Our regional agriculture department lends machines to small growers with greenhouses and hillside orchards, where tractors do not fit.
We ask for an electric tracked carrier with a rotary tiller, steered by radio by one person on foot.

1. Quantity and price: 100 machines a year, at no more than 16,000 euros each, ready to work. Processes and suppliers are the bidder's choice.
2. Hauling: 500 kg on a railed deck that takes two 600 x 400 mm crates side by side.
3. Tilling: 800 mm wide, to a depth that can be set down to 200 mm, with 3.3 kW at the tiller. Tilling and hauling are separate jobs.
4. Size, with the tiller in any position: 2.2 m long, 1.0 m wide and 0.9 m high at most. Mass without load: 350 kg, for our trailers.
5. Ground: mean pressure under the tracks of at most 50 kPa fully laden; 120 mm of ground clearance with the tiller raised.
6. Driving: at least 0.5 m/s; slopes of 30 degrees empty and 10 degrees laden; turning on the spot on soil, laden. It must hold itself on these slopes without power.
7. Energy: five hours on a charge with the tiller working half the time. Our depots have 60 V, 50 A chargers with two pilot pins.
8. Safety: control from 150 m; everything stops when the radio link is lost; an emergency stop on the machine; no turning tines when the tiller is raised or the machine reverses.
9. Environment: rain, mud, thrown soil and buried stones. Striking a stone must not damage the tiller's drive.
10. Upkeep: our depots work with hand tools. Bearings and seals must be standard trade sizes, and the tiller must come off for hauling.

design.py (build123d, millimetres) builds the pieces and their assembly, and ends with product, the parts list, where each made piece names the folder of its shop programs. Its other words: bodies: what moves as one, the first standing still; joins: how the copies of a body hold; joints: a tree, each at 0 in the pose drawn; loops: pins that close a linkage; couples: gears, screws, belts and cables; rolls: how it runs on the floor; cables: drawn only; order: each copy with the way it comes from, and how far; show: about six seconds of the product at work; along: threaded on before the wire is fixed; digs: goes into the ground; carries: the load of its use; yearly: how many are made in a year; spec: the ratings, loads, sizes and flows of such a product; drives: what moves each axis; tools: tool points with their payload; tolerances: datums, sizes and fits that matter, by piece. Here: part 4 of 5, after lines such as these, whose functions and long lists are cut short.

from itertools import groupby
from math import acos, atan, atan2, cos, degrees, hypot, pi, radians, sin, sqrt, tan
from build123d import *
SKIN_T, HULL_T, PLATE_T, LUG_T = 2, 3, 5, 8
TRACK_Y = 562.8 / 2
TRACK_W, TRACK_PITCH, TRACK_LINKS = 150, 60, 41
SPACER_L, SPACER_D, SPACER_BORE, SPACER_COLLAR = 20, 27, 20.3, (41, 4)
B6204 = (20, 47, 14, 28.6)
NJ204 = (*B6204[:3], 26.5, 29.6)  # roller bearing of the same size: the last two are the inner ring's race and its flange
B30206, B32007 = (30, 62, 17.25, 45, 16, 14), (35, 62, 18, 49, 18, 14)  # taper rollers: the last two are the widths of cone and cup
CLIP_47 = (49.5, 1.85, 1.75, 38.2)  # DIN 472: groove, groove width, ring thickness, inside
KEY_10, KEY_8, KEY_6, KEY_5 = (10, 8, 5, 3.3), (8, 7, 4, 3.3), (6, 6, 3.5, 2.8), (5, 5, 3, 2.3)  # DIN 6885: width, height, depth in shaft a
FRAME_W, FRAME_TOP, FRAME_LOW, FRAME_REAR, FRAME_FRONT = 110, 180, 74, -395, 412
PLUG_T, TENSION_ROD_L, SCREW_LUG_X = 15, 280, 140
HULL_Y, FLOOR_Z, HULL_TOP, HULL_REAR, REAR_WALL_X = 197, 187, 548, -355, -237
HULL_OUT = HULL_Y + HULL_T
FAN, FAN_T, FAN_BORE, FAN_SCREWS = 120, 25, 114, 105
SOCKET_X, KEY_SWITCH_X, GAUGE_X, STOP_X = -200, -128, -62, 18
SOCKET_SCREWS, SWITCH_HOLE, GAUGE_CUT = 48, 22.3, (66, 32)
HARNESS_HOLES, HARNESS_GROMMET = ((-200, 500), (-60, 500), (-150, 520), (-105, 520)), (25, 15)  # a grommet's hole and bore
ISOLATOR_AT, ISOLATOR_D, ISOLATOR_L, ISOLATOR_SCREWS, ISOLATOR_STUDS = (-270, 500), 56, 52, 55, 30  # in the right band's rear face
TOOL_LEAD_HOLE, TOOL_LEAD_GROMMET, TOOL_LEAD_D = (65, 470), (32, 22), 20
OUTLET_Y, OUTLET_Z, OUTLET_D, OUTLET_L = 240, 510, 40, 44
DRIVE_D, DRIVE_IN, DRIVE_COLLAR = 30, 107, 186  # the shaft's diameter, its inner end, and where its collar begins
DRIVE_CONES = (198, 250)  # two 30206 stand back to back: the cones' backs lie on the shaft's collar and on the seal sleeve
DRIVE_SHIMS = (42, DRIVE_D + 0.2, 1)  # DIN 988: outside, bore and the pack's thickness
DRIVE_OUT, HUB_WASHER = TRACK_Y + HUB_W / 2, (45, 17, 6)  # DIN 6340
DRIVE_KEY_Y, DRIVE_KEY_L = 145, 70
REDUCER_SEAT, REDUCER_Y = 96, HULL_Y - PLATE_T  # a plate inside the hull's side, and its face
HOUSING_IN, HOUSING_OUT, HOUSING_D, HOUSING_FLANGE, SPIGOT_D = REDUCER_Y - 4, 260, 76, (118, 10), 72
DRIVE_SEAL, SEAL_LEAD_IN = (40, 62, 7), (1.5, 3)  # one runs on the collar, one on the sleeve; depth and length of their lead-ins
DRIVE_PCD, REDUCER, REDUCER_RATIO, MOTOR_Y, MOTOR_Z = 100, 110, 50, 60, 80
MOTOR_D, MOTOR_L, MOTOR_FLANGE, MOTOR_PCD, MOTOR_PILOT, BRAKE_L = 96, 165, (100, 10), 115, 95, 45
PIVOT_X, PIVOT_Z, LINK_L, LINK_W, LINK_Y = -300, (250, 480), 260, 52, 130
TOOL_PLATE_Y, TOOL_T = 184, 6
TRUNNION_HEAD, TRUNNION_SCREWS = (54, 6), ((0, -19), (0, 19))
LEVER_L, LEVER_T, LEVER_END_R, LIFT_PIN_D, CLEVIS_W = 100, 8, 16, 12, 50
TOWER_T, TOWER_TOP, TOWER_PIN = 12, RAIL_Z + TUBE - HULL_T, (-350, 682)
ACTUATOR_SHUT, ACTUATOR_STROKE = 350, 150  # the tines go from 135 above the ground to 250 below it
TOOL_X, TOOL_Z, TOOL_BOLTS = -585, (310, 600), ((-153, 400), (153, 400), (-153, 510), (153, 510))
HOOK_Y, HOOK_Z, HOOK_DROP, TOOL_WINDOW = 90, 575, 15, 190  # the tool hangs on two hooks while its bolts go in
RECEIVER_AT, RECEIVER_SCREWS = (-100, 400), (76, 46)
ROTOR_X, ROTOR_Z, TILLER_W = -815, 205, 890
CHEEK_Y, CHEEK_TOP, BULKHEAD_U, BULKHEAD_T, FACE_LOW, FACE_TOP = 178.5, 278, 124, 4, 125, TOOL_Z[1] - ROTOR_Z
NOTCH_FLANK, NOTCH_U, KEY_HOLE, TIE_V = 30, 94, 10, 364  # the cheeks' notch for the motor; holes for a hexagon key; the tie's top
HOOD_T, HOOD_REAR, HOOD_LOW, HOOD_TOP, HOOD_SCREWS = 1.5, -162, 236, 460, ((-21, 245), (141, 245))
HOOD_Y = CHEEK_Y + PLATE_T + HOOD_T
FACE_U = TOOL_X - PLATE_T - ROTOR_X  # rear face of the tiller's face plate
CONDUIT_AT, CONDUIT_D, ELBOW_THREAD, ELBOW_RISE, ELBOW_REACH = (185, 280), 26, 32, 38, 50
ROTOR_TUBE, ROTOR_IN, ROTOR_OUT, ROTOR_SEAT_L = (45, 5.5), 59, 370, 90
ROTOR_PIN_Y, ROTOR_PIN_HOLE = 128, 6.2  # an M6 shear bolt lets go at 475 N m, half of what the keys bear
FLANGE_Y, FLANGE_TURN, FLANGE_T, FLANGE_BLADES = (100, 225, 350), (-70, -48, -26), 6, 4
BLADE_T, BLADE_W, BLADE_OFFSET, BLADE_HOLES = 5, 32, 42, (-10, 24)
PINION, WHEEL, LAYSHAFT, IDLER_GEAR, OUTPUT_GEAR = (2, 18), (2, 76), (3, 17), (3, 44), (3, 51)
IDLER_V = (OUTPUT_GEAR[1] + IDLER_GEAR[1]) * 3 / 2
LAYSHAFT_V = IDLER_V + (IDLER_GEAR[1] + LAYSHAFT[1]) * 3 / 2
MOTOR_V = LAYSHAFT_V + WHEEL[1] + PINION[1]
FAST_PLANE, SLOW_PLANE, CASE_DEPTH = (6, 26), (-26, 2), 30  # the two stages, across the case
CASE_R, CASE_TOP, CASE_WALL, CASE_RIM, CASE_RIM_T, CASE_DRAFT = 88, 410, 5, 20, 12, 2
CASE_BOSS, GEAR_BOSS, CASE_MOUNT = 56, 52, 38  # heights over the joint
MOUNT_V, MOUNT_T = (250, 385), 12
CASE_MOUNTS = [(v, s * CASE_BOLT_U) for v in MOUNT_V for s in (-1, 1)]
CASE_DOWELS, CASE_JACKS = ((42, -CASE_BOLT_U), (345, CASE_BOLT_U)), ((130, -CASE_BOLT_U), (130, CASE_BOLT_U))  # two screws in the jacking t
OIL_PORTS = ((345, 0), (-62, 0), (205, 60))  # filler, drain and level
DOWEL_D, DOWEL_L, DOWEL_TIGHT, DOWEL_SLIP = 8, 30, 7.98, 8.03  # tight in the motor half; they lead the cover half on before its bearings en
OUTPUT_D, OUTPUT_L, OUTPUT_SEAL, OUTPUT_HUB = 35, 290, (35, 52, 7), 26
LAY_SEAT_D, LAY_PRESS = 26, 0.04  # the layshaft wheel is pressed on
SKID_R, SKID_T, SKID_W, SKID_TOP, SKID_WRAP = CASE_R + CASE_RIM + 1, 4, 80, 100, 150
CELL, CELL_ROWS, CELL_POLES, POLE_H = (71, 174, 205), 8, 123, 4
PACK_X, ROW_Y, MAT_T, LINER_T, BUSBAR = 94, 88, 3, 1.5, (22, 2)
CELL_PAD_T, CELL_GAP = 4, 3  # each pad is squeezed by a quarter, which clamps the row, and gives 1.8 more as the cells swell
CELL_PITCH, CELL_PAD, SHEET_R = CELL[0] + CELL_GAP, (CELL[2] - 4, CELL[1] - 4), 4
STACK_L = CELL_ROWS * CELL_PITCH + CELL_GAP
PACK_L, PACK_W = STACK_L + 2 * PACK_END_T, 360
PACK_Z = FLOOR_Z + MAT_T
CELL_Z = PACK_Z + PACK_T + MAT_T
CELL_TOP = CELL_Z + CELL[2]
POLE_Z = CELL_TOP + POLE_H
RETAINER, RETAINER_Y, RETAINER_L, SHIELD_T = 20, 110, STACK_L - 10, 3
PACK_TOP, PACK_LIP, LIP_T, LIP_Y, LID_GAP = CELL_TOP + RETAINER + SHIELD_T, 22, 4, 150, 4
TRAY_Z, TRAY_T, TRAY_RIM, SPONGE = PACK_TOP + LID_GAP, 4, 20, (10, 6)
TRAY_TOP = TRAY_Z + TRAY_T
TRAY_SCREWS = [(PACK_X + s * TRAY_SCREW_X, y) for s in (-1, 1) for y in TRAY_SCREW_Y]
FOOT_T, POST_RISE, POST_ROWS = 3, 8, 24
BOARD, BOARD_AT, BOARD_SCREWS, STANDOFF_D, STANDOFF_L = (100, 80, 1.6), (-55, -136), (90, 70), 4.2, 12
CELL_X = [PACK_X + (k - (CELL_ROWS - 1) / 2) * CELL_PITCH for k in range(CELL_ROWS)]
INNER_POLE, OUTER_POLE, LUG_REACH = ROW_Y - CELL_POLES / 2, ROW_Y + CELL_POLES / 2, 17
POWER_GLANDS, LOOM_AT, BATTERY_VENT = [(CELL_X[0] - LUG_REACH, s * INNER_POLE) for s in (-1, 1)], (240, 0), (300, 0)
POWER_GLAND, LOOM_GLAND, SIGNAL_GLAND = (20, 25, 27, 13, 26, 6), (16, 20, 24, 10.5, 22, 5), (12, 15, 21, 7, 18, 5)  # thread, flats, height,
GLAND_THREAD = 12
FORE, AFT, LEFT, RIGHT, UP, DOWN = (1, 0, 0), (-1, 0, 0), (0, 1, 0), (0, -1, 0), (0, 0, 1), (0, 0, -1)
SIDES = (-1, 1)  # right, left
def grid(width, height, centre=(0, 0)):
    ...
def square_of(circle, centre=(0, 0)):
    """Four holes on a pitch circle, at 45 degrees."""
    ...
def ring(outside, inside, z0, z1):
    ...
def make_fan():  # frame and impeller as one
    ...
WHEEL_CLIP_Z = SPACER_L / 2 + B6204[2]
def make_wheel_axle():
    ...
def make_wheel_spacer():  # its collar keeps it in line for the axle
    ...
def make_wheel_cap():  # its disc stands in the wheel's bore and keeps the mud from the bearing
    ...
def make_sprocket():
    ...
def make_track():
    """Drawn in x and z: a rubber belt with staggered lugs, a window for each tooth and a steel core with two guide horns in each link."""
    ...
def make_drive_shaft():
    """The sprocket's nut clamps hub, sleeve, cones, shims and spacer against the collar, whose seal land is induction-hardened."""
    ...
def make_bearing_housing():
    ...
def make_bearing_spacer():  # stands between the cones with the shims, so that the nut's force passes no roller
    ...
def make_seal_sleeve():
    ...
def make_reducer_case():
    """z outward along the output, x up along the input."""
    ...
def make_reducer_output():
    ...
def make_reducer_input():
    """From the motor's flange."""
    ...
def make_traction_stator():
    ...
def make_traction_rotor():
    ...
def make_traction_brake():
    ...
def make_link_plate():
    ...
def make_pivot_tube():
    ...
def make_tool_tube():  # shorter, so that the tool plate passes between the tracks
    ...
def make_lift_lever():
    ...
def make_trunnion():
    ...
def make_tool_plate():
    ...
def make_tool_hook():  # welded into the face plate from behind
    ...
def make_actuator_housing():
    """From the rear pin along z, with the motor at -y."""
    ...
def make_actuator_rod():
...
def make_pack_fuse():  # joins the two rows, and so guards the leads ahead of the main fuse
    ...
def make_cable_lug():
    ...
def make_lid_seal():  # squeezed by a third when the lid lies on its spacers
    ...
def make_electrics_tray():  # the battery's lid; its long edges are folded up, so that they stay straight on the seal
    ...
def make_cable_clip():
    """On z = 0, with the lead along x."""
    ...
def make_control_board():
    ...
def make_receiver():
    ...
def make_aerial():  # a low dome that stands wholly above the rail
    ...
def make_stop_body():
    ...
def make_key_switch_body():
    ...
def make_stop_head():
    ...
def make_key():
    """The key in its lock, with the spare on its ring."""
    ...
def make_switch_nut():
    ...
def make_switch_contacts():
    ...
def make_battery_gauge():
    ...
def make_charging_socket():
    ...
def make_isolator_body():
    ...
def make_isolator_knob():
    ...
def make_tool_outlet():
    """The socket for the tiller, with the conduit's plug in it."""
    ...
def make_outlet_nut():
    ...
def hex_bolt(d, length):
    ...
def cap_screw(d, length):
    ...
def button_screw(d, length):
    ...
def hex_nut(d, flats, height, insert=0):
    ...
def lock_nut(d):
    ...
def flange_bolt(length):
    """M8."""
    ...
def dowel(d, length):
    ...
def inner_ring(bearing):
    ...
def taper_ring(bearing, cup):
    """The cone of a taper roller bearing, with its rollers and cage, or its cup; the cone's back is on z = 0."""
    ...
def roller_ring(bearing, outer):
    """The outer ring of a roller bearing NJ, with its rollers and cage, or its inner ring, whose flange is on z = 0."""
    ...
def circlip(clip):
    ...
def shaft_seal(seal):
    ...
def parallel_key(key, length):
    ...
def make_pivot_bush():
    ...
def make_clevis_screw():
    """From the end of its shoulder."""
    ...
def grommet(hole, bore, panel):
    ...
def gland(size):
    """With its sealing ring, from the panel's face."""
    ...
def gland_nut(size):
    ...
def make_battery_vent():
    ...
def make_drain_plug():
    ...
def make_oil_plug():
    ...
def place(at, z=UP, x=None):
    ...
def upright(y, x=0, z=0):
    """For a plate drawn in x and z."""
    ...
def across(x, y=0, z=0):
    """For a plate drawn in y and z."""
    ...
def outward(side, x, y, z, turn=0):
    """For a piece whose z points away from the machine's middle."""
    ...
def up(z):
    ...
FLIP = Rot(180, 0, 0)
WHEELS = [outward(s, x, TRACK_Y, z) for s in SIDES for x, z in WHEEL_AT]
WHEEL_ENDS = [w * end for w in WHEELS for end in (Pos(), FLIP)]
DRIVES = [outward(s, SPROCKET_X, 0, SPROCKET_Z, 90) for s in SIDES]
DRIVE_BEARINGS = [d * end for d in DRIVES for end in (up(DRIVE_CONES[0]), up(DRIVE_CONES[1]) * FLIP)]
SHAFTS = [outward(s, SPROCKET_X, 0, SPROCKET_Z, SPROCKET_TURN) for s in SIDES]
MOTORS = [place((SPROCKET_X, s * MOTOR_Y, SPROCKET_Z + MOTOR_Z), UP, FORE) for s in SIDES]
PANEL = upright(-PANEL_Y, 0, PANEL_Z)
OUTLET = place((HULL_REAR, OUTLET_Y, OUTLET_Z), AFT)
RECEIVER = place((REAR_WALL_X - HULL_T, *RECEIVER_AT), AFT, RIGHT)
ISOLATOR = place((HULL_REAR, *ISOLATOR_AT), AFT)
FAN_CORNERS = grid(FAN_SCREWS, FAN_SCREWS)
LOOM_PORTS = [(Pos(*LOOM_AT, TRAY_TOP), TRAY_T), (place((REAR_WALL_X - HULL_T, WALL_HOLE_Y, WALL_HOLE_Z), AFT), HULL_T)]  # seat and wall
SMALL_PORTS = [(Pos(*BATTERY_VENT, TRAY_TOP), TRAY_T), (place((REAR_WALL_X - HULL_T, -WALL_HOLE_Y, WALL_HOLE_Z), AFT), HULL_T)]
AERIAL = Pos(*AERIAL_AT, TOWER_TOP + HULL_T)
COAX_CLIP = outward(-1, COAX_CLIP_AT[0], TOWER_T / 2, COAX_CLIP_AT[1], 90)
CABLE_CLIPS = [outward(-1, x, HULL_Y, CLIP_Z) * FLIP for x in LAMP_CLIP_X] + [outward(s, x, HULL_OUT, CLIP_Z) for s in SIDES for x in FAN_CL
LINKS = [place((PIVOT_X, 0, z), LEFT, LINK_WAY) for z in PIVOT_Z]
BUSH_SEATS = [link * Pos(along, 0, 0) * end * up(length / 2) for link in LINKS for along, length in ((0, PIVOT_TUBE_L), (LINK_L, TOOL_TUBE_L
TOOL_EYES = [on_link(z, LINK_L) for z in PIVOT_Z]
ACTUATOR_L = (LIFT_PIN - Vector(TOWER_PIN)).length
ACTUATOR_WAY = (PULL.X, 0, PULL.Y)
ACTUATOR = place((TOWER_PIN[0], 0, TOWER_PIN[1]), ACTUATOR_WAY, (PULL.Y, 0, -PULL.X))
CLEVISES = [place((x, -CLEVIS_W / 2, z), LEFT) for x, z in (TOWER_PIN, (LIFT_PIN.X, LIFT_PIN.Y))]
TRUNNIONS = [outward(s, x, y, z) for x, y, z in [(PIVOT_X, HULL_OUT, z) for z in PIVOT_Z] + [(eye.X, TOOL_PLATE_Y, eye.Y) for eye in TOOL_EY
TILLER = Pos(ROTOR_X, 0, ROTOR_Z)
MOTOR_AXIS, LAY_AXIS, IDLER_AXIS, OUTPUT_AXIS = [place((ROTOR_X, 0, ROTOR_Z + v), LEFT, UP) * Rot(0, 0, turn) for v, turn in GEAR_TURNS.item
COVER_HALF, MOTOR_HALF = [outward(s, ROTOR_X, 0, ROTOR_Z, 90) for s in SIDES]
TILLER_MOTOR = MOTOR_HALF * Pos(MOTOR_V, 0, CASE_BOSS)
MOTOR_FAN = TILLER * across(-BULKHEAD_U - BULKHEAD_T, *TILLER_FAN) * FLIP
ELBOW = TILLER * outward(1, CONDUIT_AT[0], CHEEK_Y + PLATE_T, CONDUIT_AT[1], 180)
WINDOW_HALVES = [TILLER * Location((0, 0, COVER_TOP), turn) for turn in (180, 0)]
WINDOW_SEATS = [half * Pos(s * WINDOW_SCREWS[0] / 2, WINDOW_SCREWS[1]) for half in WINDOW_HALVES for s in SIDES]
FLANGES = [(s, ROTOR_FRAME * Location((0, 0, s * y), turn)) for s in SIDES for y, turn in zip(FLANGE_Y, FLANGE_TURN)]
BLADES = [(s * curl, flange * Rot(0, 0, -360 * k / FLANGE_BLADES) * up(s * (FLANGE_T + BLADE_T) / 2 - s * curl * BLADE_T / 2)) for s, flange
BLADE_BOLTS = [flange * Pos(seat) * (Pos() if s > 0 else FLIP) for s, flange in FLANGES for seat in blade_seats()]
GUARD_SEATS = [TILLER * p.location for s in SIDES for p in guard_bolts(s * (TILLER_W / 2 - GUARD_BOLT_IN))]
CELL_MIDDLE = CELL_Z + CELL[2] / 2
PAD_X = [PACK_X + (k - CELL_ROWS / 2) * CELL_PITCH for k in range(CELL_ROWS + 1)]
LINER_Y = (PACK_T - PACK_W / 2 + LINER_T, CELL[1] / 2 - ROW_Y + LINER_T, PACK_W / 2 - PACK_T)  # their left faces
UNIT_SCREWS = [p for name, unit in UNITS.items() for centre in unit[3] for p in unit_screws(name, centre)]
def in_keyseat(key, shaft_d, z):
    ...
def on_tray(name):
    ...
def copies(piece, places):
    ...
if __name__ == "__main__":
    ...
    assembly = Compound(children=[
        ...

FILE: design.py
        *copies(inner_ring(B6204), [w * up(SPACER_L / 2) for w in WHEEL_ENDS]),  # Wheel bearing inner ring
        *copies(circlip(CLIP_47), [w * up(WHEEL_CLIP_Z) for w in WHEELS]),  # Wheel circlip
        *copies(make_wheel_spacer(), [w * up(-SPACER_L / 2) for w in WHEELS]),  # Wheel spacer
        *copies(make_wheel_cap(), [w * up(WHEEL_CLIP_Z) for w in WHEEL_ENDS]),  # Wheel cap
        *copies(make_wheel_axle(), WHEELS),  # Wheel axle
        *copies(ring(30, 17, 0, 3), [w * up(FRAME_W / 2) for w in WHEEL_ENDS]),  # Axle washer
        *copies(lock_nut(16), [w * up(FRAME_W / 2 + 3) for w in WHEEL_ENDS]),  # Axle nut
        *copies(make_track(), [upright(s * TRACK_Y) for s in SIDES]),  # Track

        *copies(make_sprocket(), [d * up(TRACK_Y) for d in SHAFTS]),  # Sprocket
        *copies(make_drive_shaft(), SHAFTS),  # Drive shaft
        *copies(parallel_key(KEY_8, DRIVE_KEY_L), [d * in_keyseat(KEY_8, DRIVE_D, DRIVE_KEY_Y) for d in SHAFTS]),  # Drive key
        *copies(make_seal_sleeve(), SHAFTS),  # Seal sleeve
        *copies(ring(*HUB_WASHER[:2], 0, HUB_WASHER[2]), [d * up(DRIVE_OUT) for d in SHAFTS]),  # Sprocket washer
        *copies(lock_nut(16), [d * up(DRIVE_OUT + HUB_WASHER[2]) for d in SHAFTS]),  # Sprocket nut
        *copies(make_bearing_housing(), DRIVES),  # Bearing housing
        *copies(taper_ring(B30206, cup=True), DRIVE_BEARINGS),  # Drive bearing outer ring
        *copies(taper_ring(B30206, cup=False), DRIVE_BEARINGS),  # Drive bearing inner ring
        *copies(make_bearing_spacer(), [d * up(DRIVE_CONES[0] + B30206[4]) for d in SHAFTS]),  # Bearing spacer
        *copies(ring(*DRIVE_SHIMS[:2], -DRIVE_SHIMS[2], 0), [d * up(DRIVE_CONES[1] - B30206[4]) for d in SHAFTS]),  # Drive shims
        *copies(shaft_seal(DRIVE_SEAL), [d * end for d in DRIVES for end in (up(HOUSING_IN + 1), up(HOUSING_OUT - 1) * FLIP)]),  # Drive seal
        *copies(cap_screw(8, 30), [d * Pos(x, y, HULL_OUT + HOUSING_FLANGE[1]) for d in DRIVES for x, y in square_of(DRIVE_PCD)]),  # Housing screw, thread lock
        *copies(make_reducer_case(), DRIVES),  # Reducer case
        *copies(make_reducer_output(), SHAFTS),  # Reducer output
        *copies(make_reducer_input(), MOTORS),  # Reducer input
        *copies(make_traction_stator(), MOTORS),  # Traction motor stator
        *copies(make_traction_rotor(), MOTORS),  # Traction motor rotor
        *copies(make_traction_brake(), MOTORS),  # Traction brake
        *copies(cap_screw(8, 25), [m * Pos(x, y, MOTOR_FLANGE[1]) for m in MOTORS for x, y in square_of(MOTOR_PCD)]),  # Traction motor screw, thread lock

        *copies(make_link_plate(), [link * up(s * (LINK_Y + LUG_T / 2)) for link in LINKS for s in SIDES]),  # Link plate
        *copies(make_pivot_tube(), LINKS),  # Pivot tube
        *copies(make_tool_tube(), [link * Pos(LINK_L, 0, 0) for link in LINKS]),  # Tool tube
        *copies(make_pivot_bush(), BUSH_SEATS),  # Pivot bush
        *copies(make_lift_lever(), [LINKS[0] * up(s * (CLEVIS_W - LEVER_T) / 2) for s in SIDES]),  # Lift lever
        *copies(make_trunnion(), TRUNNIONS),  # Trunnion
        *copies(hex_bolt(6, 16), [t * Pos(u, v, TRUNNION_HEAD[1]) for t in TRUNNIONS[:4] for u, v in TRUNNION_SCREWS]),  # Trunnion screw, thread lock
        *copies(hex_bolt(6, 12), [t * Pos(u, v, TRUNNION_HEAD[1]) for t in TRUNNIONS[4:] for u, v in TRUNNION_SCREWS]),  # Tool trunnion screw, thread lock
        Pos() * make_tool_plate(),  # Tool plate-1
        ACTUATOR * make_actuator_housing(),  # Actuator housing-1
        ACTUATOR * up(ACTUATOR_L) * make_actuator_rod(),  # Actuator rod-1
        *copies(make_clevis_screw(), CLEVISES),  # Clevis screw
        *copies(lock_nut(10), [p * FLIP for p in CLEVISES]),  # Clevis nut
        *copies(hex_bolt(12, 25), [across(TOOL_X + TOOL_T + 2, y, z) for y, z in TOOL_BOLTS]),  # Tool bolt
        *copies(ring(19.5, 13, 0, 2), [across(TOOL_X + TOOL_T, y, z) for y, z in TOOL_BOLTS]),  # Tool lock washer
        *copies(hex_nut(12, 19, 10), [across(TOOL_X - PLATE_T, y, z) * FLIP for y, z in TOOL_BOLTS]),  # Tool nut

        TILLER * make_rotor_cover(),  # Rotor cover-1
        TILLER * upright(HULL_T - TILLER_W / 2) * make_right_side_guard(),  # Right side guard-1
        TILLER * upright(TILLER_W / 2 - HULL_T) * make_left_side_guard(),  # Left side guard-1
        *copies(button_screw(8, 16), GUARD_SEATS),  # Side guard screw
        *copies(lock_nut(8), [p * up(-HULL_T - SKIN_T) * FLIP for p in GUARD_SEATS]),  # Side guard nut
        *copies(make_tiller_cheek(), [TILLER * upright(s * (CHEEK_Y + PLATE_T / 2)) for s in SIDES]),  # Tiller cheek
        TILLER * across(FACE_U) * make_face_plate(),  # Face plate-1
        *copies(make_tool_hook(), [upright(s * HOOK_Y) for s in SIDES]),  # Tool hook
        *copies(make_bulkhead(), [TILLER * across(s * (BULKHEAD_U + BULKHEAD_T / 2)) for s in SIDES]),  # Bulkhead
        TILLER * Pos(BULKHEAD_U + BULKHEAD_T, 0, TIE_V) * make_frame_tie(),  # Frame tie-1
        MOTOR_FAN * make_fan(),  # Tiller fan-1
        *copies(cap_screw(4, 30), [MOTOR_FAN * Pos(x, y, FAN_T) for x, y in FAN_CORNERS]),  # Tiller fan screw, thread lock
        *copies(make_gearbox_lug(), [TILLER * place((0, -CASE_MOUNT - MOUNT_T / 2, 0), (0, -s, 0), (s, 0, 0)) for s in SIDES]),  # Gearbox lug
        TILLER * up(HOOD_TOP - HOOD_T) * make_motor_hood(),  # Motor hood-1
        *copies(button_screw(5, 8), [TILLER * outward(s, u, HOOD_Y, v) for s in SIDES for u, v in HOOD_SCREWS]),  # Hood screw, thread lock
        ELBOW * make_conduit_elbow(),  # Conduit elbow-1
        ELBOW * up(-PLATE_T) * FLIP * hex_nut(ELBOW_THREAD, 36, 4),  # Conduit elbow nut-1
        *copies(make_window_plate(), WINDOW_HALVES),  # Window plate

        *copies(make_window_seal(), [half * up(SKIN_T) for half in WINDOW_HALVES]),  # Window seal
        *copies(button_screw(5, 14), [p * up(SKIN_T) for p in WINDOW_SEATS]),  # Window screw
        *copies(lock_nut(5), [p * up(-SKIN_T) * FLIP for p in WINDOW_SEATS]),  # Window nut
        COVER_HALF * make_cover_case_half(),  # Cover case half-1
        MOTOR_HALF * make_motor_case_half(),  # Motor case half-1
        *copies(dowel(DOWEL_D, DOWEL_L), [MOTOR_HALF * Pos(v, u, CASE_RIM_T - DOWEL_L) for v, u in CASE_DOWELS]),  # Case dowel
        *copies(cap_screw(8, 25), [COVER_HALF * Pos(v, u, CASE_RIM_T) for v, u in RIM_BOLTS]),  # Case screw, thread lock
        TILLER * upright(0) * make_case_skid(),  # Case skid-1
        TILLER * upright(-CASE_RIM_T) * make_skid_ear(),  # Skid ear-1
        TILLER * upright(0) * make_centre_share(),  # Centre share-1
        *copies(cap_screw(8, 30), [COVER_HALF * Pos(v, u, CASE_RIM_T + SKID_T) for v, u in SKID_BOLTS]),  # Skid screw, thread lock
        *copies(cap_screw(8, 65), [COVER_HALF * Pos(v, u, CASE_MOUNT + MOUNT_T) for v, u in CASE_MOUNTS]),  # Gearbox screw, thread lock
        COVER_HALF * Pos(*OIL_PORTS[0], CASE_BOSS) * make_oil_plug(),  # Oil plug-1
        COVER_HALF * Pos(*OIL_PORTS[1], CASE_BOSS) * make_drain_plug(),  # Drain plug-1
        COVER_HALF * Pos(*OIL_PORTS[2], CASE_BOSS) * make_drain_plug(),  # Level plug-1
        *copies(roller_ring(NJ204, outer=True), [half * Pos(v, 0, CASE_DEPTH) for v in (IDLER_V, LAYSHAFT_V) for half in (COVER_HALF, MOTOR_HALF)]),  # Gear bearing outer ring
        *copies(roller_ring(NJ204, outer=False), [half * Pos(v, 0, CASE_DEPTH) for v in (IDLER_V, LAYSHAFT_V) for half in (COVER_HALF, MOTOR_HALF)]),  # Gear bearing inner ring
        *copies(taper_ring(B32007, cup=True), [half * up(CASE_DEPTH) for half in (COVER_HALF, MOTOR_HALF)]),  # Rotor bearing cup
        *copies(taper_ring(B32007, cup=False), [half * up(CASE_DEPTH) for half in (COVER_HALF, MOTOR_HALF)]),  # Rotor bearing cone
        *copies(shaft_seal(OUTPUT_SEAL), [half * up(CASE_BOSS) * FLIP for half in (COVER_HALF, MOTOR_HALF)]),  # Rotor seal
        TILLER_MOTOR * make_tiller_stator(),  # Tiller motor stator-1
        MOTOR_AXIS * up(CASE_BOSS) * make_tiller_rotor(),  # Tiller motor rotor-1
        *copies(cap_screw(8, 25), [MOTOR_HALF * Pos(v, u, CASE_BOSS + 12) for v, u in MOTOR_SCREWS]),  # Tiller motor screw, thread lock
        MOTOR_AXIS * make_motor_pinion(),  # Motor pinion-1
        MOTOR_AXIS * up(PINION_FACE) * FLIP * ring(20, 5.3, 0, 1.5),  # Pinion washer-1
        MOTOR_AXIS * up(PINION_FACE - 1.5) * FLIP * cap_screw(5, 10),  # Pinion screw, thread lock-1
        LAY_AXIS * make_layshaft(),  # Layshaft-1
        LAY_AXIS * make_layshaft_wheel(),  # Layshaft wheel-1
        LAY_AXIS * in_keyseat(KEY_8, LAY_SEAT_D, LAY_KEY[0]) * parallel_key(KEY_8, LAY_KEY[1]),  # Layshaft key-1
        IDLER_AXIS * make_idler_shaft(),  # Idler shaft-1
        IDLER_AXIS * make_idler_gear(),  # Idler gear-1
        IDLER_AXIS * in_keyseat(KEY_6, B6204[0], SLOW_KEY[0]) * parallel_key(KEY_6, SLOW_KEY[1]),  # Idler key-1
        OUTPUT_AXIS * make_output_shaft(),  # Output shaft-1
        OUTPUT_AXIS * make_output_gear(),  # Output gear-1
        OUTPUT_AXIS * in_keyseat(KEY_10, OUTPUT_D, OUTPUT_KEY[0]) * parallel_key(KEY_10, OUTPUT_KEY[1]),  # Output key-1
        OUTPUT_AXIS * ring(45, OUTPUT_D + 0.2, -CASE_DEPTH, SLOW_PLANE[0]),  # Output shims-1
        *copies(make_rotor_tube(), (COVER_HALF, MOTOR_HALF)),  # Rotor tube
        *copies(make_rotor_cap(), [half * up(ROTOR_OUT) for half in (COVER_HALF, MOTOR_HALF)]),  # Rotor cap
        *copies(make_dirt_cup(), (COVER_HALF, MOTOR_HALF)),  # Dirt cup
        *copies(hex_bolt(6, 60), [TILLER * Pos(0, s * ROTOR_PIN_Y, ROTOR_TUBE[0] / 2) for s in SIDES]),  # Rotor bolt
        *copies(lock_nut(6), [TILLER * Pos(0, s * ROTOR_PIN_Y, -ROTOR_TUBE[0] / 2) * FLIP for s in SIDES]),  # Rotor nut
        *copies(make_blade_flange(), [flange for _, flange in FLANGES]),  # Blade flange
        *copies(make_right_blade(), [p for hand, p in BLADES if hand < 0]),  # Right blade
        *copies(make_left_blade(), [p for hand, p in BLADES if hand > 0]),  # Left blade
        *copies(hex_bolt(10, 25), [p * up(FLANGE_T / 2 + BLADE_T) for p in BLADE_BOLTS]),  # Blade bolt
        *copies(lock_nut(10), [p * up(-FLANGE_T / 2) * FLIP for p in BLADE_BOLTS]),  # Blade nut

        Pos(PACK_X, 0, PACK_Z) * make_battery_case(),  # Battery case-1
        *copies(make_battery_end(), [across(PACK_X + x, 0, PACK_Z) for x in (-PACK_L / 2, STACK_L / 2)]),  # Battery end
        *copies(make_battery_lip(), [Location((PACK_X, 0, PACK_TOP - LIP_T), turn) for turn in (180, 0)]),  # Battery lip
        *copies(make_battery_mat(), [Pos(PACK_X, 0, z) for z in (FLOOR_Z, CELL_Z - MAT_T)]),  # Battery mat
        *copies(make_cell_pad(), [place((x - CELL_PAD_T / 2, s * ROW_Y, CELL_MIDDLE), FORE, UP) for s in SIDES for x in PAD_X]),  # Cell pad
        *copies(make_cell_liner(), [upright(y, PACK_X, CELL_MIDDLE) for y in LINER_Y]),  # Cell liner
        *copies(make_cell(), [Pos(x, s * ROW_Y, CELL_Z) for s in SIDES for x in CELL_X]),  # Battery cell
        *copies(make_cell_busbar(), [Pos(x + CELL_PITCH / 2, s * (INNER_POLE if k % 2 else OUTER_POLE), POLE_Z) for s in SIDES for k, x in enumerate(CELL_X[:-1])]),  # Cell busbar
        Location((CELL_X[-1], 0, POLE_Z), 90) * make_pack_fuse(),  # Pack fuse-1
        *copies(make_cable_lug(), [Location((CELL_X[0], s * INNER_POLE, POLE_Z), 180) for s in SIDES]),  # Cable lug
        *copies(make_terminal_screw(), [Pos(x, s * y, POLE_Z + BUSBAR[1]) for s in SIDES for x in CELL_X for y in (INNER_POLE, OUTER_POLE)]),  # Terminal screw, thread lock
        *copies(make_cell_retainer(), [Pos(PACK_X, s * RETAINER_Y, CELL_TOP + RETAINER / 2) for s in SIDES]),  # Cell retainer
        up(PACK_TOP - SHIELD_T) * make_terminal_shield(),  # Terminal shield-1
        *copies(make_retainer_strip(), [Pos(PACK_X, s * RETAINER_Y, TRAY_Z - SPONGE[1]) for s in SIDES]),  # Retainer strip
        up(TRAY_Z) * make_lid_seal(),  # Lid seal-1
        *copies(ring(16, 8.4, 0, LID_GAP), [Pos(x, y, PACK_TOP) for x, y in TRAY_SCREWS]),  # Lid spacer
        up(TRAY_Z) * make_electrics_tray(),  # Electrics tray-1
        *copies(flange_bolt(25), [Pos(x, y, TRAY_TOP) for x, y in TRAY_SCREWS]),  # Tray screw, thread lock
        *copies(gland(POWER_GLAND), [Pos(x, y, TRAY_TOP) for x, y in POWER_GLANDS]),  # Power gland
        *copies(gland_nut(POWER_GLAND), [Pos(x, y, TRAY_Z) * FLIP for x, y in POWER_GLANDS]),  # Power gland nut
        *copies(gland(LOOM_GLAND), [seat for seat, _ in LOOM_PORTS]),  # Loom gland
        *copies(gland_nut(LOOM_GLAND), [seat * up(-wall) * FLIP for seat, wall in LOOM_PORTS]),  # Loom gland nut
        SMALL_PORTS[0][0] * make_battery_vent(),  # Battery vent-1
        SMALL_PORTS[1][0] * gland(SIGNAL_GLAND),  # Signal gland-1
        *copies(gland_nut(SIGNAL_GLAND), [seat * up(-wall) * FLIP for seat, wall in SMALL_PORTS]),  # Signal gland nut
        *on_tray("Battery plug"),  # Battery plug
        *on_tray("Battery management unit"),  # Battery management unit
        *on_tray("Main fuse"),  # Main fuse
        *on_tray("Branch fuses"),  # Branch fuses
        *on_tray("Charge relay"),  # Charge relay
        *on_tray("Contactor"),  # Contactor
        *on_tray("Distribution block"),  # Distribution block
        *on_tray("Tiller controller"),  # Tiller controller
        *on_tray("Hitch converter"),  # Hitch converter
        *on_tray("Control converter"),  # Control converter
        *on_tray("Actuator driver"),  # Actuator driver
        *on_tray("Traction controller"),  # Traction controller
        *copies(cap_screw(4, 8), [Pos(x, y, TRAY_TOP + FOOT_T) for x, y in UNIT_SCREWS]),  # Unit screw, thread lock
        *copies(ring(STANDOFF_D, 3, 0, STANDOFF_L), [Pos(x, y, TRAY_Z) for x, y in grid(*BOARD_SCREWS, BOARD_AT)]),  # Standoff
        Pos(*BOARD_AT, TRAY_Z + STANDOFF_L) * make_control_board(),  # Control board-1
        *copies(button_screw(3, 6), [Pos(x, y, TRAY_Z + STANDOFF_L + BOARD[2]) for x, y in grid(*BOARD_SCREWS, BOARD_AT)]),  # Board screw, thread lock
        RECEIVER * make_receiver(),  # Receiver-1
        *copies(button_screw(3, 6), [RECEIVER * Pos(x, y, FOOT_T) for x, y in grid(*RECEIVER_SCREWS)]),  # Receiver screw, thread lock
        AERIAL * make_aerial(),  # Aerial-1
        AERIAL * up(-HULL_T) * FLIP * gland_nut(SIGNAL_GLAND),  # Aerial nut-1
        COAX_CLIP * make_cable_clip(),  # Aerial clip-1
        *copies(grommet(*HARNESS_GROMMET, HULL_T), [outward(-1, x, HULL_OUT, z) for x, z in HARNESS_HOLES]),  # Hull grommet
        outward(1, TOOL_LEAD_HOLE[0], HULL_OUT, TOOL_LEAD_HOLE[1]) * grommet(*TOOL_LEAD_GROMMET, HULL_T),  # Lead grommet-1
        *copies(make_cable_clip(), CABLE_CLIPS),  # Cable clip
        PANEL * Pos(STOP_X, 0) * make_stop_body(),  # Stop button body-1
        PANEL * Pos(STOP_X, 0) * make_stop_head(),  # Stop button head-1
        PANEL * Pos(STOP_X, 0) * make_switch_nut(),  # Stop button nut-1
        PANEL * Pos(STOP_X, 0) * make_switch_contacts(),  # Stop button contacts-1
        PANEL * Pos(KEY_SWITCH_X, 0) * make_key_switch_body(),  # Key switch body-1
        PANEL * Pos(KEY_SWITCH_X, 0) * make_key(),  # Key switch key-1
        PANEL * Pos(KEY_SWITCH_X, 0) * make_switch_nut(),  # Key switch nut-1
        PANEL * Pos(KEY_SWITCH_X, 0) * make_switch_contacts(),  # Key switch contacts-1
        PANEL * Pos(GAUGE_X, 0) * make_battery_gauge(),  # Battery gauge-1
        PANEL * Pos(SOCKET_X, 0) * make_charging_socket(),  # Charging socket-1
        *copies(button_screw(4, 12), [PANEL * Pos(x, y, 4) for x, y in grid(SOCKET_SCREWS, SOCKET_SCREWS, (SOCKET_X, 0))]),  # Socket screw
        *copies(lock_nut(4), [PANEL * Pos(x, y, -SKIN_T) * FLIP for x, y in grid(SOCKET_SCREWS, SOCKET_SCREWS, (SOCKET_X, 0))]),  # Socket nut
        ISOLATOR * make_isolator_body(),  # Isolator body-1
        ISOLATOR * make_isolator_knob(),  # Isolator knob-1
        *copies(button_screw(5, 14), [ISOLATOR * Pos(x, y, 4) for x, y in grid(ISOLATOR_SCREWS, ISOLATOR_SCREWS)]),  # Isolator screw
        *copies(lock_nut(5), [ISOLATOR * Pos(x, y, -SKIN_T) * FLIP for x, y in grid(ISOLATOR_SCREWS, ISOLATOR_SCREWS)]),  # Isolator nut
        OUTLET * make_tool_outlet(),  # Tool outlet-1
        OUTLET * up(-SKIN_T) * FLIP * make_outlet_nut(),  # Tool outlet nut-1
    ])


# ---------------------------------------------------------------- product

GREY, DARK, TEAL, ORANGE = "#5d5f68 paint", "#45484e paint", "#8fc0c4 paint", "#f26a12 paint"
S235, S355, GEAR_STEEL, SHAFT_STEEL = "mild steel S235", "structural steel S355", "case-hardening steel 16MnCr5", "alloy steel 42CrMo4"


def made(material, finish, *names, **more):
    return {name: {"folder": name.lower().replace(" ", "_"), "material": material, "finish": finish, **more} for name in names}


def bought(what, *names, **more):
    return {name: {"bought": what, **more} for name in names}


def thread(d, pitch, start, end, male=False):
    return {"male": male, "d": d, "pitch": pitch, "from": list(start), "to": list(end)}


def n(piece, *numbers):
    """The names of some copies of a piece."""
    return [f"{piece}-{k}" for k in numbers]


def run(piece, count, block=0):
    """The names of a block of copies of a piece."""
    return n(piece, *range(block * count + 1, (block + 1) * count + 1))


def pairs(kind, first, second):
    """Joins between two lists of copies, one to one, or one to all."""
    count = max(len(first), len(second))
    return [[first[k * len(first) // count], second[k * len(second) // count], kind] for k in range(count)]


def put(names, way=UP, travel=60, **more):
    return {"put": [names] if isinstance(names, str) else names, "from": list(Vector(way).normalized()), "travel": travel, **more}


def led(names, *path):
    return {"put": [names] if isinstance(names, str) else names, "path": [list(p) for p in path]}


def group(name, *steps):
    return {"group": name, "steps": list(steps)}


def first(*names):
    return {"put": list(names)}


REDUCER_NAME = f"right-angle planetary reducer {REDUCER} mm, {REDUCER_RATIO}:1, hollow output {DRIVE_D}, 260 N m, peak 520 N m"
TRACTION_NAME = "brushless motor 60 V, 1500 W, 3000 rpm, 4.8 N m, with Hall encoder and spring-applied brake 5 N m"
TILLER_MOTOR_NAME = "brushless motor 60 V, 3300 W, 3700 rpm, 8.5 N m, with Hall encoder and shaft seal"
ACTUATOR_NAME = "electric linear actuator 24 V 11 A, 10000 N, 7 mm/s, stroke 150, self-locking, IP66, with end switches and potentiometer"
ISOLATOR_NAME = "rotary battery isolator switch 300 A 80 V, lockable, covered studs, IP67"
STOP_NAME, KEY_NAME = "emergency stop button 22 mm, 40 mm head, twist release, 2 NC", "key switch 22 mm, off and on, 2 NO 10 A, with two keys"
LAMP_NAME, OUTLET_NAME = "LED light bar 12 V 18 W, IP67", "panel socket with plug M40, 3 x 150 A and 8 signal pins, IP67"
BALL_6204 = "ball bearing 6204-2RS C3, 20 x 47 x 14"
ROLLER_204 = "cylindrical roller bearing NJ 204, 20 x 47 x 14"
RUBBER = {"material": "rubber", "finish": "black rubber"}
STEEL = {"material": "steel", "finish": "bright steel"}
PLASTIC = {"material": "pa6", "finish": "black plastic"}
CASED = {"material": "aluminium", "finish": "aluminium"}
SWITCH_THREAD, SWITCH_NUT_THREAD = [thread(22, 1.5, (0, 0, 0), (0, 0, -14), True)], [thread(22, 1.5, (0, 0, -SKIN_T), (0, 0, -SKIN_T - 6))]

PIECES = {
    **made(S235, GREY, "Hull floor", "Right hull side", "Left hull side", "Rear wall", "Lamp panel", "Right band", "Left band", "Fender floor", "Switch recess",
           "Cross member", "Foot plate", "Deck pad", "Battery bar", "Drive rib", "Pivot doubler", "Tower brace", "Bumper tube", "Bumper bracket", "Track frame", "Guide tube",
           "Guide cap", "Guide gusset", "Screw lug", "Fan box", "Intake grille", "Splash plate", "Reducer seat", "Aerial plate"),
    **made(S355, GREY, "Actuator tower", "Tiller cheek"),
    **made(S235, TEAL, "Deck rim", "Top rail", "Rim cap", "Rail cap", "Rear tube", "Notch side tube", "Notch front tube", "Crate bar", "Rear post", "Post skin", "Post liner",
           "Upstand", "Deck bearer", "Deck sleeve", "Motor hood"),
    **made("steel DC01", TEAL, "Tread plate"),
    **made(S235, ORANGE, "Idler fork", "Slider", "Slider plug", "Right side guard", "Left side guard"),
    **made(S235, DARK, "Link plate", "Lift lever", "Tool plate", "Rotor cover", "Face plate", "Bulkhead", "Frame tie", "Window plate"),
    **made(S355, DARK, "Pivot tube", "Tool tube", "Gearbox lug", "Tool hook"),
    **made(S355, "#c8401a paint", "Rotor tube", "Rotor cap", "Blade flange", "Dirt cup", "Case skid", "Skid ear"),
    **made("wear steel 450 HB", "#c8401a paint", "Centre share"),
    **made("steel C45", "#e2622e paint", "Right blade", "Left blade"),
    **made("stainless steel 304", "stainless steel", "Nose guard"),
    **made("ductile iron", ORANGE, "Sprocket"),
    **made("ductile iron", "zinc steel", "Wheel"),
    **made("steel C45", "zinc steel", "Wheel axle", "Trunnion", "Bearing housing"),
    **made(S235, "zinc steel", "Wheel spacer", "Wheel cap"),
    **made(S355, "bright steel", "Bearing spacer"),
    **made("stainless steel 420", "bright steel", "Seal sleeve"),
    **made(SHAFT_STEEL, "blackened steel", "Drive shaft", "Output shaft", "Idler shaft"),
    **made(GEAR_STEEL, "bright steel", "Motor pinion", "Layshaft", "Layshaft wheel", "Idler gear", "Output gear"),
    **made("aluminium A356", "#c8401a paint", "Cover case half", "Motor case half"),
    **made("aluminium 5052-H32", "aluminium", "Electrics tray", "Battery case", "Battery end", "Battery lip"),
    **made("copper", "copper", "Cell busbar"),
    **made("rubber EPDM", "black rubber", "Battery mat", "Window seal"),
    **made("foam", "black rubber", "Cell pad"),
    **made("PC V0", "black plastic", "Cell liner"),
    **made("PP V0", "black plastic", "Cell retainer", "Terminal shield"),
    **made("FR4", "green", "Control board"),
    **made(S235, GREY, "Frame web"),
    **made(S235, ORANGE, "Fork rib"),
    **bought("ISO7380 M6x10", "Nose guard screw, thread lock", "Grille screw, thread lock", finish="zinc steel"),
    **bought("CLINCH M6", "Nose guard nut", "Grille nut"),
    **bought("ISO7380 M5x8", "Hood screw, thread lock", finish="zinc steel"),
    **bought("ISO7380 M8x20", "Bumper screw", finish="zinc steel"),
    **bought("ISO7380 M8x16", "Side guard screw", finish="zinc steel"),
    **bought("ISO7380 M8x40", "Deck screw, thread lock", finish="zinc steel"),
    **bought("ISO7380 M5x14", "Lamp screw", "Window screw", "Isolator screw", finish="zinc steel"),
    **bought("ISO7380 M4x35", "Hull fan screw", finish="zinc steel"),
    **bought("ISO7380 M4x12", "Socket screw"),
    **bought("ISO7380 M3x6", "Board screw, thread lock", "Receiver screw, thread lock"),
    **bought("ISO4762 M8x25", "Case screw, thread lock", "Tiller motor screw, thread lock", "Traction motor screw, thread lock"),
    **bought("ISO4762 M8x30", "Skid screw, thread lock", "Housing screw, thread lock"),
    **bought("ISO4762 M8x65", "Gearbox screw, thread lock"),
    **bought("hex flange bolt M8 x 25, class 8.8, zinc plated, DIN 6921", "Tray screw, thread lock", material="steel", finish="zinc steel", grams=18.7,
             threads=[thread(8, 1.25, (0, 0, -2.5), (0, 0, -25), True)]),
    **bought("ISO4762 M4x30", "Tiller fan screw, thread lock"),
    **bought("ISO4762 M5x10", "Pinion screw, thread lock"),
    **bought("wide washer 5.3 x 20 x 1.5", "Pinion washer", grams=3, **STEEL),
    **bought("ISO4762 M4x8", "Unit screw, thread lock"),
    **bought("ISO4017 M6x16", "Trunnion screw, thread lock"),
    **bought("ISO4017 M6x12", "Tool trunnion screw, thread lock"),
    **bought(f"hexagon screw M6 x {TERMINAL_L}, 8.8, with captive flat washer 18 x 1.6 and conical spring washer DIN 6796", "Terminal screw, thread lock", material="steel", finish="zinc steel",
             grams=9, threads=[thread(6, 1, (0, 0, 0), (0, 0, sum(height for _, height in TERMINAL_WASHERS) - TERMINAL_L), True)]),
    **bought("ISO4017 M10x25", "Blade bolt", finish="blackened steel"),
    **bought("shear bolt ISO4014 M6x60, 8.8, plain shank", "Rotor bolt", material="steel", finish="zinc steel", grams=15, threads=[thread(6, 1, (0, 0, -42), (0, 0, -60), True)]),
    **bought("ISO4017 M12x25", "Tool bolt"),
    **bought("ISO10511 M4", "Socket nut", "Hull fan nut"),
    **bought("ISO7040 M5", "Lamp nut", "Window nut", "Isolator nut"),
    **bought("ISO7040 M6", "Rotor nut"),
    **bought("ISO7040 M8", "Bumper nut", "Side guard nut"),
    **bought("ISO7040 M10", "Blade nut", "Clevis nut"),
    **bought("weld nut DIN 929 M12", "Tool nut", material=S235, finish=DARK, grams=15, threads=[thread(12, 1.75, (0, 0, 0), (0, 0, 10))]),
    **bought("wedge lock washer pair M12, 13 x 19.5 x 2", "Tool lock washer", material="steel", finish="zinc steel", grams=3),
    **bought("ISO7040 M16", "Axle nut", "Sprocket nut"),
    **bought("ISO4032 M16", "Tension nut", finish="blackened steel"),
    **bought("ISO7089 M16", "Axle washer"),
    **bought(f"ROD M16x{TENSION_ROD_L}", "Tension rod", finish="blackened steel"),
    **bought(f"ISO2338 {DOWEL_D}x{DOWEL_L}", "Case dowel"),
    **bought(f"STANDOFF M3x{STANDOFF_L}", "Standoff"),
    **bought(BALL_6204, "Wheel bearing outer ring", grams=75, **STEEL),
    **bought(BALL_6204, "Wheel bearing inner ring", grams=32, **STEEL),
    **bought(ROLLER_204, "Gear bearing outer ring", grams=83, **STEEL),
    **bought(ROLLER_204, "Gear bearing inner ring", grams=29, **STEEL),
    **bought("cup of taper roller bearing 30206, 62 x 14", "Drive bearing outer ring", grams=76, **STEEL),
    **bought("cone of taper roller bearing 30206, with its rollers, 30 x 16", "Drive bearing inner ring", grams=154, **STEEL),
    **bought("shim rings DIN 988 30 x 42, picked to leave the bearings up to 0.05 of end play", "Drive shims", grams=5, **STEEL),
    **bought("cup of taper roller bearing 32007, 62 x 14", "Rotor bearing cup", grams=78, **STEEL),
    **bought("cone of taper roller bearing 32007, with its rollers, 35 x 18", "Rotor bearing cone", grams=142, **STEEL),
    **bought("shim rings DIN 988 35 x 45, picked to leave the bearings 0.05 of end play", "Output shims", grams=20, **STEEL),
    **bought("washer DIN 6340 17 x 45 x 6", "Sprocket washer", material="steel", finish="zinc steel", grams=64),
    **bought("bore circlip DIN 472 47 x 1.75, groove 49.5 x 1.85", "Wheel circlip", material="spring steel", finish="blackened steel", grams=7, flexible=True),
    **bought("rotary shaft seal 40 x 62 x 7, type AS, nbr", "Drive seal", grams=27, **RUBBER),
    **bought("rotary shaft seal 35 x 52 x 7, type AS, nbr", "Rotor seal", grams=19, **RUBBER),
    **bought("parallel key DIN6885 A 8 x 7 x 70, steel C45", "Drive key", grams=30, **STEEL),
    **bought("parallel key DIN6885 A 10 x 8 x 50, steel C45", "Output key", grams=30, **STEEL),
    **bought("parallel key DIN6885 A 6 x 6 x 25, steel C45", "Idler key", grams=7, **STEEL),
    **bought("parallel key DIN6885 A 8 x 7 x 18, steel C45", "Layshaft key", grams=7, **STEEL),
    **bought("flanged sintered bush 16 x 22 x 16, flange 28 x 3", "Pivot bush", material="sintered bronze", finish="bronze", grams=24),
    **bought("shoulder screw ISO7379 12 x 50, M10, zinc flake", "Clevis screw", material="steel", finish="zinc steel", grams=70, threads=[thread(10, 1.5, (0, 0, 0), (0, 0, -16), True)]),
    **bought("breather screw plug M16 x 1.5 with sealing ring", "Oil plug", material="steel", finish="zinc steel", grams=35, threads=[thread(16, 1.5, (0, 0, 0), (0, 0, -12), True)]),
    **bought("screw plug DIN908 M16x1.5, hexagon socket 8, with copper ring", "Drain plug", "Level plug", material="steel", finish="zinc steel", grams=24,
             threads=[thread(16, 1.5, (0, 0, 0), (0, 0, -10.5), True)]),
    **bought("domed weld-on tube cap 32 x 2", "Bumper cap", material=S235, finish=GREY, grams=20),
    **bought("sponge rubber seal strip 19 x 16, EPDM, self-adhesive", "Deck seal", material="foam", finish="black rubber", grams=170),
    **bought("sponge rubber seal strip 10 x 6, EPDM, self-adhesive", "Lid seal", material="foam", finish="black rubber", grams=22),
    **bought(f"sponge rubber strip 10 x 6 x {RETAINER_L}, EPDM, self-adhesive", "Retainer strip", material="foam", finish="black rubber", grams=7),
    **bought("air filter mat G4, washable, 180 x 130 x 20", "Filter mat", material="foam", finish="black rubber", grams=12),
    **bought("fan 120 x 25, 36 to 75 V, 14 W, 200 m3/h, IP68", "Hull fan", "Tiller fan", grams=220, **PLASTIC),
    **bought("self-adhesive cable clip 20 x 20, for 6 mm, nylon", "Cable clip", "Aerial clip", grams=1.5, **PLASTIC),
    **bought("conduit elbow 90 degrees M32 x 1.5, with clamp for 26 mm conduit, nylon, IP67", "Conduit elbow", grams=60, threads=[thread(ELBOW_THREAD, 1.5, (0, 0, 0), (0, 0, -GLAND_THREAD), True)], **PLASTIC),
    **bought("hex lock nut M32x1.5, 36 across flats, 4 high", "Conduit elbow nut", material="brass", finish="nickel", grams=11, threads=[thread(ELBOW_THREAD, 1.5, (0, 0, 0), (0, 0, 4))]),
    **bought("steel spacer 8.4 x 16 x 4", "Lid spacer", material="steel", finish="zinc steel", grams=4.5),
    **bought("blind rubber grommet 35 x 2", "Deck plug", grams=8, flexible=True, **RUBBER),
    **bought("cable gland M20 x 1.5, long thread, cable 7 to 13 mm, nylon, IP68", "Power gland", grams=14, threads=[thread(20, 1.5, (0, 0, 0), (0, 0, -GLAND_THREAD), True)], **PLASTIC),
    **bought("cable gland M16 x 1.5, long thread, cable 5 to 10 mm, nylon, IP68", "Loom gland", grams=8, threads=[thread(16, 1.5, (0, 0, 0), (0, 0, -GLAND_THREAD), True)], **PLASTIC),
    **bought("cable gland M12 x 1.5, long thread, cable 3.5 to 7 mm, nylon, IP68", "Signal gland", grams=4, threads=[thread(12, 1.5, (0, 0, 0), (0, 0, -GLAND_THREAD), True)], **PLASTIC),
    **bought("membrane vent M12 x 1.5, nylon, IP68", "Battery vent", grams=4, threads=[thread(12, 1.5, (0, 0, 0), (0, 0, -GLAND_THREAD), True)], **PLASTIC),
    **bought("gland lock nut M20 x 1.5, nylon", "Power gland nut", grams=2, threads=[thread(20, 1.5, (0, 0, 0), (0, 0, POWER_GLAND[5]))], **PLASTIC),
    **bought("gland lock nut M16 x 1.5, nylon", "Loom gland nut", grams=1.5, threads=[thread(16, 1.5, (0, 0, 0), (0, 0, LOOM_GLAND[5]))], **PLASTIC),
    **bought("gland lock nut M12 x 1.5, nylon", "Signal gland nut", "Aerial nut", grams=1, threads=[thread(12, 1.5, (0, 0, 0), (0, 0, SIGNAL_GLAND[5]))], **PLASTIC),
    **bought("rubber grommet 25 x 15 x 3", "Hull grommet", grams=4, flexible=True, **RUBBER),
    **bought("rubber grommet 32 x 22 x 3", "Lead grommet", grams=5, flexible=True, **RUBBER),
    **bought(f"rubber track {TRACK_W} x {TRACK_PITCH} x {TRACK_LINKS}, steel cores and cords", "Track", grams=11000, **RUBBER),

    **bought(REDUCER_NAME, "Reducer case", grams=7000, threads=[
        *[thread(8, 1.25, (x, y, REDUCER_Y), (x, y, REDUCER_Y - 17)) for x, y in square_of(DRIVE_PCD)],
        *[thread(8, 1.25, (MOTOR_Z, y, z), (MOTOR_Z - 17, y, z)) for y, z in square_of(MOTOR_PCD, (0, MOTOR_Y))]], **CASED),
    **bought(REDUCER_NAME, "Reducer output", grams=1600, **STEEL),
    **bought(REDUCER_NAME, "Reducer input", grams=400, **STEEL),
    **bought(TRACTION_NAME, "Traction motor stator", material="aluminium, steel and copper", finish="black paint", grams=3100),
    **bought(TRACTION_NAME, "Traction motor rotor", grams=1400, **STEEL),
    **bought(TRACTION_NAME, "Traction brake", material="steel", finish="zinc steel", grams=1300),
    **bought(TILLER_MOTOR_NAME, "Tiller motor stator", material="aluminium, steel and copper", finish="black paint", grams=6000),
    **bought(TILLER_MOTOR_NAME, "Tiller motor rotor", grams=2800, threads=[thread(5, 0.8, (0, 0, SHAFT_END), (0, 0, SHAFT_END + 12.5))], **STEEL),
    **bought(ACTUATOR_NAME, "Actuator housing", grams=3750, **CASED),
    **bought(ACTUATOR_NAME, "Actuator rod", material="stainless steel", finish="chrome", grams=1150),
    **bought("rechargeable prismatic lithium NMC cell 3.7 V 250 Ah, M6 terminals", "Battery cell", material="aluminium", finish="blue plastic", grams=4700,
             threads=[thread(6, 1, (0, s * CELL_POLES / 2, CELL[2] + POLE_H), (0, s * CELL_POLES / 2, CELL[2] + POLE_H - 10)) for s in SIDES]),
    **bought("cable lug 35 mm2, M6, 90 degrees", "Cable lug", material="copper", finish="tin", grams=18),
    **bought("bolt-on fuse link 400 A 80 V, breaks 10 kA", "Pack fuse", material="copper", finish="tin", grams=35),
    **bought("two-pole battery plug and socket 350 A, touch-proof, with pull handle", "Battery plug", grams=380, **PLASTIC),
    **bought("battery management and protection unit 16S 60 V 300 A, with charge and control ports, thermistors and CAN", "Battery management unit", grams=600, **CASED),
    **bought("fuse 275 A 80 V in a covered holder", "Main fuse", grams=150, **PLASTIC),
    **bought("contactor 300 A 80 V with precharge, 12 V coil, 0.5 s release delay", "Contactor", grams=450, **PLASTIC),
    **bought("charge relay 60 A 80 V, 12 V coil, with a break contact", "Charge relay", grams=120, **PLASTIC),
    **bought("two-pole distribution block 300 A with six fused ways: 160, 60, 60, 10, 2 and 2 A", "Distribution block", grams=420, **PLASTIC),
    **bought("brushless motor controller 60 V 150 A, CAN", "Tiller controller", grams=1500, **CASED),
    **bought("brushless motor controller 60 V 50 A, CAN, with brake output", "Traction controller", grams=850, **CASED),
    **bought("isolated DC converter 60 V to 24 V 15 A", "Hitch converter", grams=400, **CASED),
    **bought("isolated DC converter 60 V to 12 V 5 A, with remote on and off", "Control converter", grams=130, **CASED),
    **bought("fuses 60 A and 3 A, 80 V, in a covered holder", "Branch fuses", grams=80, **PLASTIC),
    **bought("H-bridge actuator driver 24 V 15 A, CAN", "Actuator driver", grams=110, **CASED),
    **bought("radio receiver 2.4 GHz, SBUS, 12 V, IP67, with aerial socket", "Receiver", grams=80, **PLASTIC),
    **bought("dome antenna 2.4 GHz, 45 x 15, panel mount M12 x 1.5, IP67, with coaxial lead", "Aerial", grams=40, threads=[thread(12, 1.5, (0, 0, 0), (0, 0, -GLAND_THREAD), True)], **PLASTIC),
    **bought("radio handset 2.4 GHz, 200 m, two sticks", "Handset", grams=600, **PLASTIC),
    **bought(LAMP_NAME, "Lamp body", material="aluminium", finish="black paint", grams=300),
    **bought(LAMP_NAME, "Lamp lens", material="PC", finish="white plastic", grams=15),
    **bought(STOP_NAME, "Stop button body", grams=14, threads=SWITCH_THREAD, **PLASTIC),
    **bought(STOP_NAME, "Stop button head", material="pa6", finish="red plastic", grams=14),
    **bought(STOP_NAME, "Stop button nut", grams=4, threads=SWITCH_NUT_THREAD, **PLASTIC),
    **bought(STOP_NAME, "Stop button contacts", grams=28, **PLASTIC),
    **bought(KEY_NAME, "Key switch body", material="zinc alloy", finish="chrome", grams=30, threads=SWITCH_THREAD),
    **bought(KEY_NAME, "Key switch key", grams=20, **PLASTIC),
    **bought(KEY_NAME, "Key switch nut", grams=4, threads=SWITCH_NUT_THREAD, **PLASTIC),
    **bought(KEY_NAME, "Key switch contacts", grams=20, **PLASTIC),
    **bought("snap-in battery gauge 12 to 84 V, LCD", "Battery gauge", material="ABS", finish="dark grey plastic", grams=40),
    **bought("charging socket 80 V 50 A with two pilot pins and screw cap, IP67", "Charging socket", grams=110, **PLASTIC),
    **bought(ISOLATOR_NAME, "Isolator body", grams=300, **PLASTIC),
    **bought(ISOLATOR_NAME, "Isolator knob", material="pa6", finish="red plastic", grams=25),
    **bought(OUTLET_NAME, "Tool outlet", grams=320, threads=[thread(OUTLET_D, 1.5, (0, 0, 0), (0, 0, -14), True)], **PLASTIC),
    **bought(OUTLET_NAME, "Tool outlet nut", grams=12, threads=[thread(OUTLET_D, 1.5, (0, 0, 0), (0, 0, 7))], **PLASTIC),
}

SIDE_NAMES = ("right", "left")
HULL_SIDES, BANDS = ["Right hull side-1", "Left hull side-1"], ["Right band-1", "Left band-1"]
WHEEL_NAMES = [f"{side} {wheel}" for side in SIDE_NAMES for wheel in ("rear wheel", "middle wheel", "front wheel", "idler")]
BLADE_NAMES = [f"{'Left' if hand > 0 else 'Right'} blade-{sum(h == hand for h, _ in BLADES[:k + 1])}" for k, (hand, _) in enumerate(BLADES)]
CASE_HALVES = ["Cover case half-1", "Motor case half-1"]
CASE_SCREWS, SKID_SCREWS = run("Case screw, thread lock", len(RIM_BOLTS)), run("Skid screw, thread lock", len(SKID_BOLTS))
SKID = ["Case skid-1", "Skid ear-1", "Centre share-1"]
CELLS, PADS = [run("Battery cell", CELL_ROWS, i) for i in range(2)], [run("Cell pad", CELL_ROWS + 1, i) for i in range(2)]


def axle_parts(k):
    return [f"Wheel axle-{k + 1}", *run("Wheel bearing inner ring", 2, k), f"Wheel spacer-{k + 1}", *run("Wheel cap", 2, k), *run("Axle washer", 2, k), *run("Axle nut", 2, k)]


BODIES = {
    "chassis": ["Hull floor-1"],
    **{name: [f"Wheel-{k + 1}", *run("Wheel bearing outer ring", 2, k), f"Wheel circlip-{k + 1}"] for k, name in enumerate(WHEEL_NAMES)},
    "lower links": [*run("Link plate", 2), "Pivot tube-1", "Tool tube-1", *run("Pivot bush", 4), *run("Lift lever", 2)],
    "upper links": [*run("Link plate", 2, 1), "Pivot tube-2", "Tool tube-2", *run("Pivot bush", 4, 1)],
    "actuator": ["Actuator housing-1", "Clevis screw-1", "Clevis nut-1"],
    "actuator rod": ["Actuator rod-1", "Clevis screw-2", "Clevis nut-2"],
    "tiller": ["Tool plate-1", *run("Trunnion", 4, 1), *run("Tool trunnion screw, thread lock", 8), *run("Tool bolt", 4), *run("Tool lock washer", 4), *run("Tool nut", 4),
               "Rotor cover-1", "Right side guard-1", "Left side guard-1", "Drain plug-1", "Level plug-1", *SKID, *SKID_SCREWS, *run("Tool hook", 2),
               "Tiller fan-1", *run("Tiller fan screw, thread lock", 4), "Frame tie-1", *run("Window plate", 2), *run("Window seal", 2), *run("Window screw", 4), *run("Window nut", 4),
               *run("Side guard screw", 12), *run("Side guard nut", 12), *run("Tiller cheek", 2), "Face plate-1", *run("Bulkhead", 2), *run("Gearbox lug", 2), "Motor hood-1",
               *run("Hood screw, thread lock", 4), "Conduit elbow-1", "Conduit elbow nut-1", *CASE_HALVES, *run("Case dowel", 2), *CASE_SCREWS, *run("Gearbox screw, thread lock", 4),
               "Oil plug-1", *run("Gear bearing outer ring", 4), *run("Rotor bearing cup", 2), *run("Rotor seal", 2), "Tiller motor stator-1", *run("Tiller motor screw, thread lock", 4)],
    "tiller motor rotor": ["Tiller motor rotor-1", "Motor pinion-1", "Pinion washer-1", "Pinion screw, thread lock-1"],
    "layshaft": ["Layshaft-1", "Layshaft wheel-1", "Layshaft key-1", *n("Gear bearing inner ring", 3, 4)],
    "idler gear": ["Idler shaft-1", "Idler gear-1", "Idler key-1", *n("Gear bearing inner ring", 1, 2)],
    "rotor": ["Output shaft-1", "Output gear-1", "Output key-1", "Output shims-1", *run("Rotor bearing cone", 2), *run("Rotor tube", 2), *run("Rotor cap", 2), *run("Dirt cup", 2),
              *run("Rotor bolt", 2), *run("Rotor nut", 2), *run("Blade flange", len(FLANGES)), *BLADE_NAMES, *run("Blade bolt", len(BLADE_BOLTS)), *run("Blade nut", len(BLADE_BOLTS))],
}


def hinge(name, on, moves, at, axis=LEFT, **more):
    return {"name": name, "type": "hinge", "on": on, "moves": moves, "at": list(at), "axis": list(axis), **more}


STROKE = [ACTUATOR_SHUT - ACTUATOR_L, ACTUATOR_SHUT + ACTUATOR_STROKE - ACTUATOR_L]
JOINTS = [
    hinge("lift", "chassis", "lower links", (PIVOT_X, 0, PIVOT_Z[0])),
    hinge("upper swing", "chassis", "upper links", (PIVOT_X, 0, PIVOT_Z[1])),
    hinge("tool level", "lower links", "tiller", (TOOL_EYES[0].X, 0, TOOL_EYES[0].Y)),
    hinge("actuator swing", "chassis", "actuator", (TOWER_PIN[0], 0, TOWER_PIN[1])),
    {"name": "hitch stroke", "type": "slide", "on": "actuator", "moves": "actuator rod", "at": [TOWER_PIN[0], 0, TOWER_PIN[1]], "axis": list(ACTUATOR_WAY), "range": STROKE},
    hinge("rotor", "tiller", "rotor", (ROTOR_X, 0, ROTOR_Z)),
    hinge("idler gear", "tiller", "idler gear", (ROTOR_X, 0, ROTOR_Z + IDLER_V)),
    hinge("layshaft", "tiller", "layshaft", (ROTOR_X, 0, ROTOR_Z + LAYSHAFT_V)),
    hinge("tiller motor", "tiller", "tiller motor rotor", (ROTOR_X, 0, ROTOR_Z + MOTOR_V)),
]
COUPLES = [
    {"follows": "idler gear", "drive": "rotor", "ratio": -OUTPUT_GEAR[1] / IDLER_GEAR[1], "between": ["Idler gear-1", "Output gear-1"]},
    {"follows": "layshaft", "drive": "idler gear", "ratio": -IDLER_GEAR[1] / LAYSHAFT[1], "between": ["Layshaft-1", "Idler gear-1"]},
    {"follows": "tiller motor", "drive": "layshaft", "ratio": -WHEEL[1] / PINION[1], "between": ["Motor pinion-1", "Layshaft wheel-1"]},
]
DRIVE_LIST = [
    {"joint": "hitch stroke", "by": ["Actuator housing-1", "Actuator rod-1"], "rated": 10000, "peak": 10000, "speed": 7, "brake": True},
    {"joint": "rotor", "by": ["Tiller motor stator-1", "Tiller motor rotor-1"], "rated": 100, "peak": 220, "speed": 1750},  # 8.5 N m through 12.7:1, 292 rpm
]
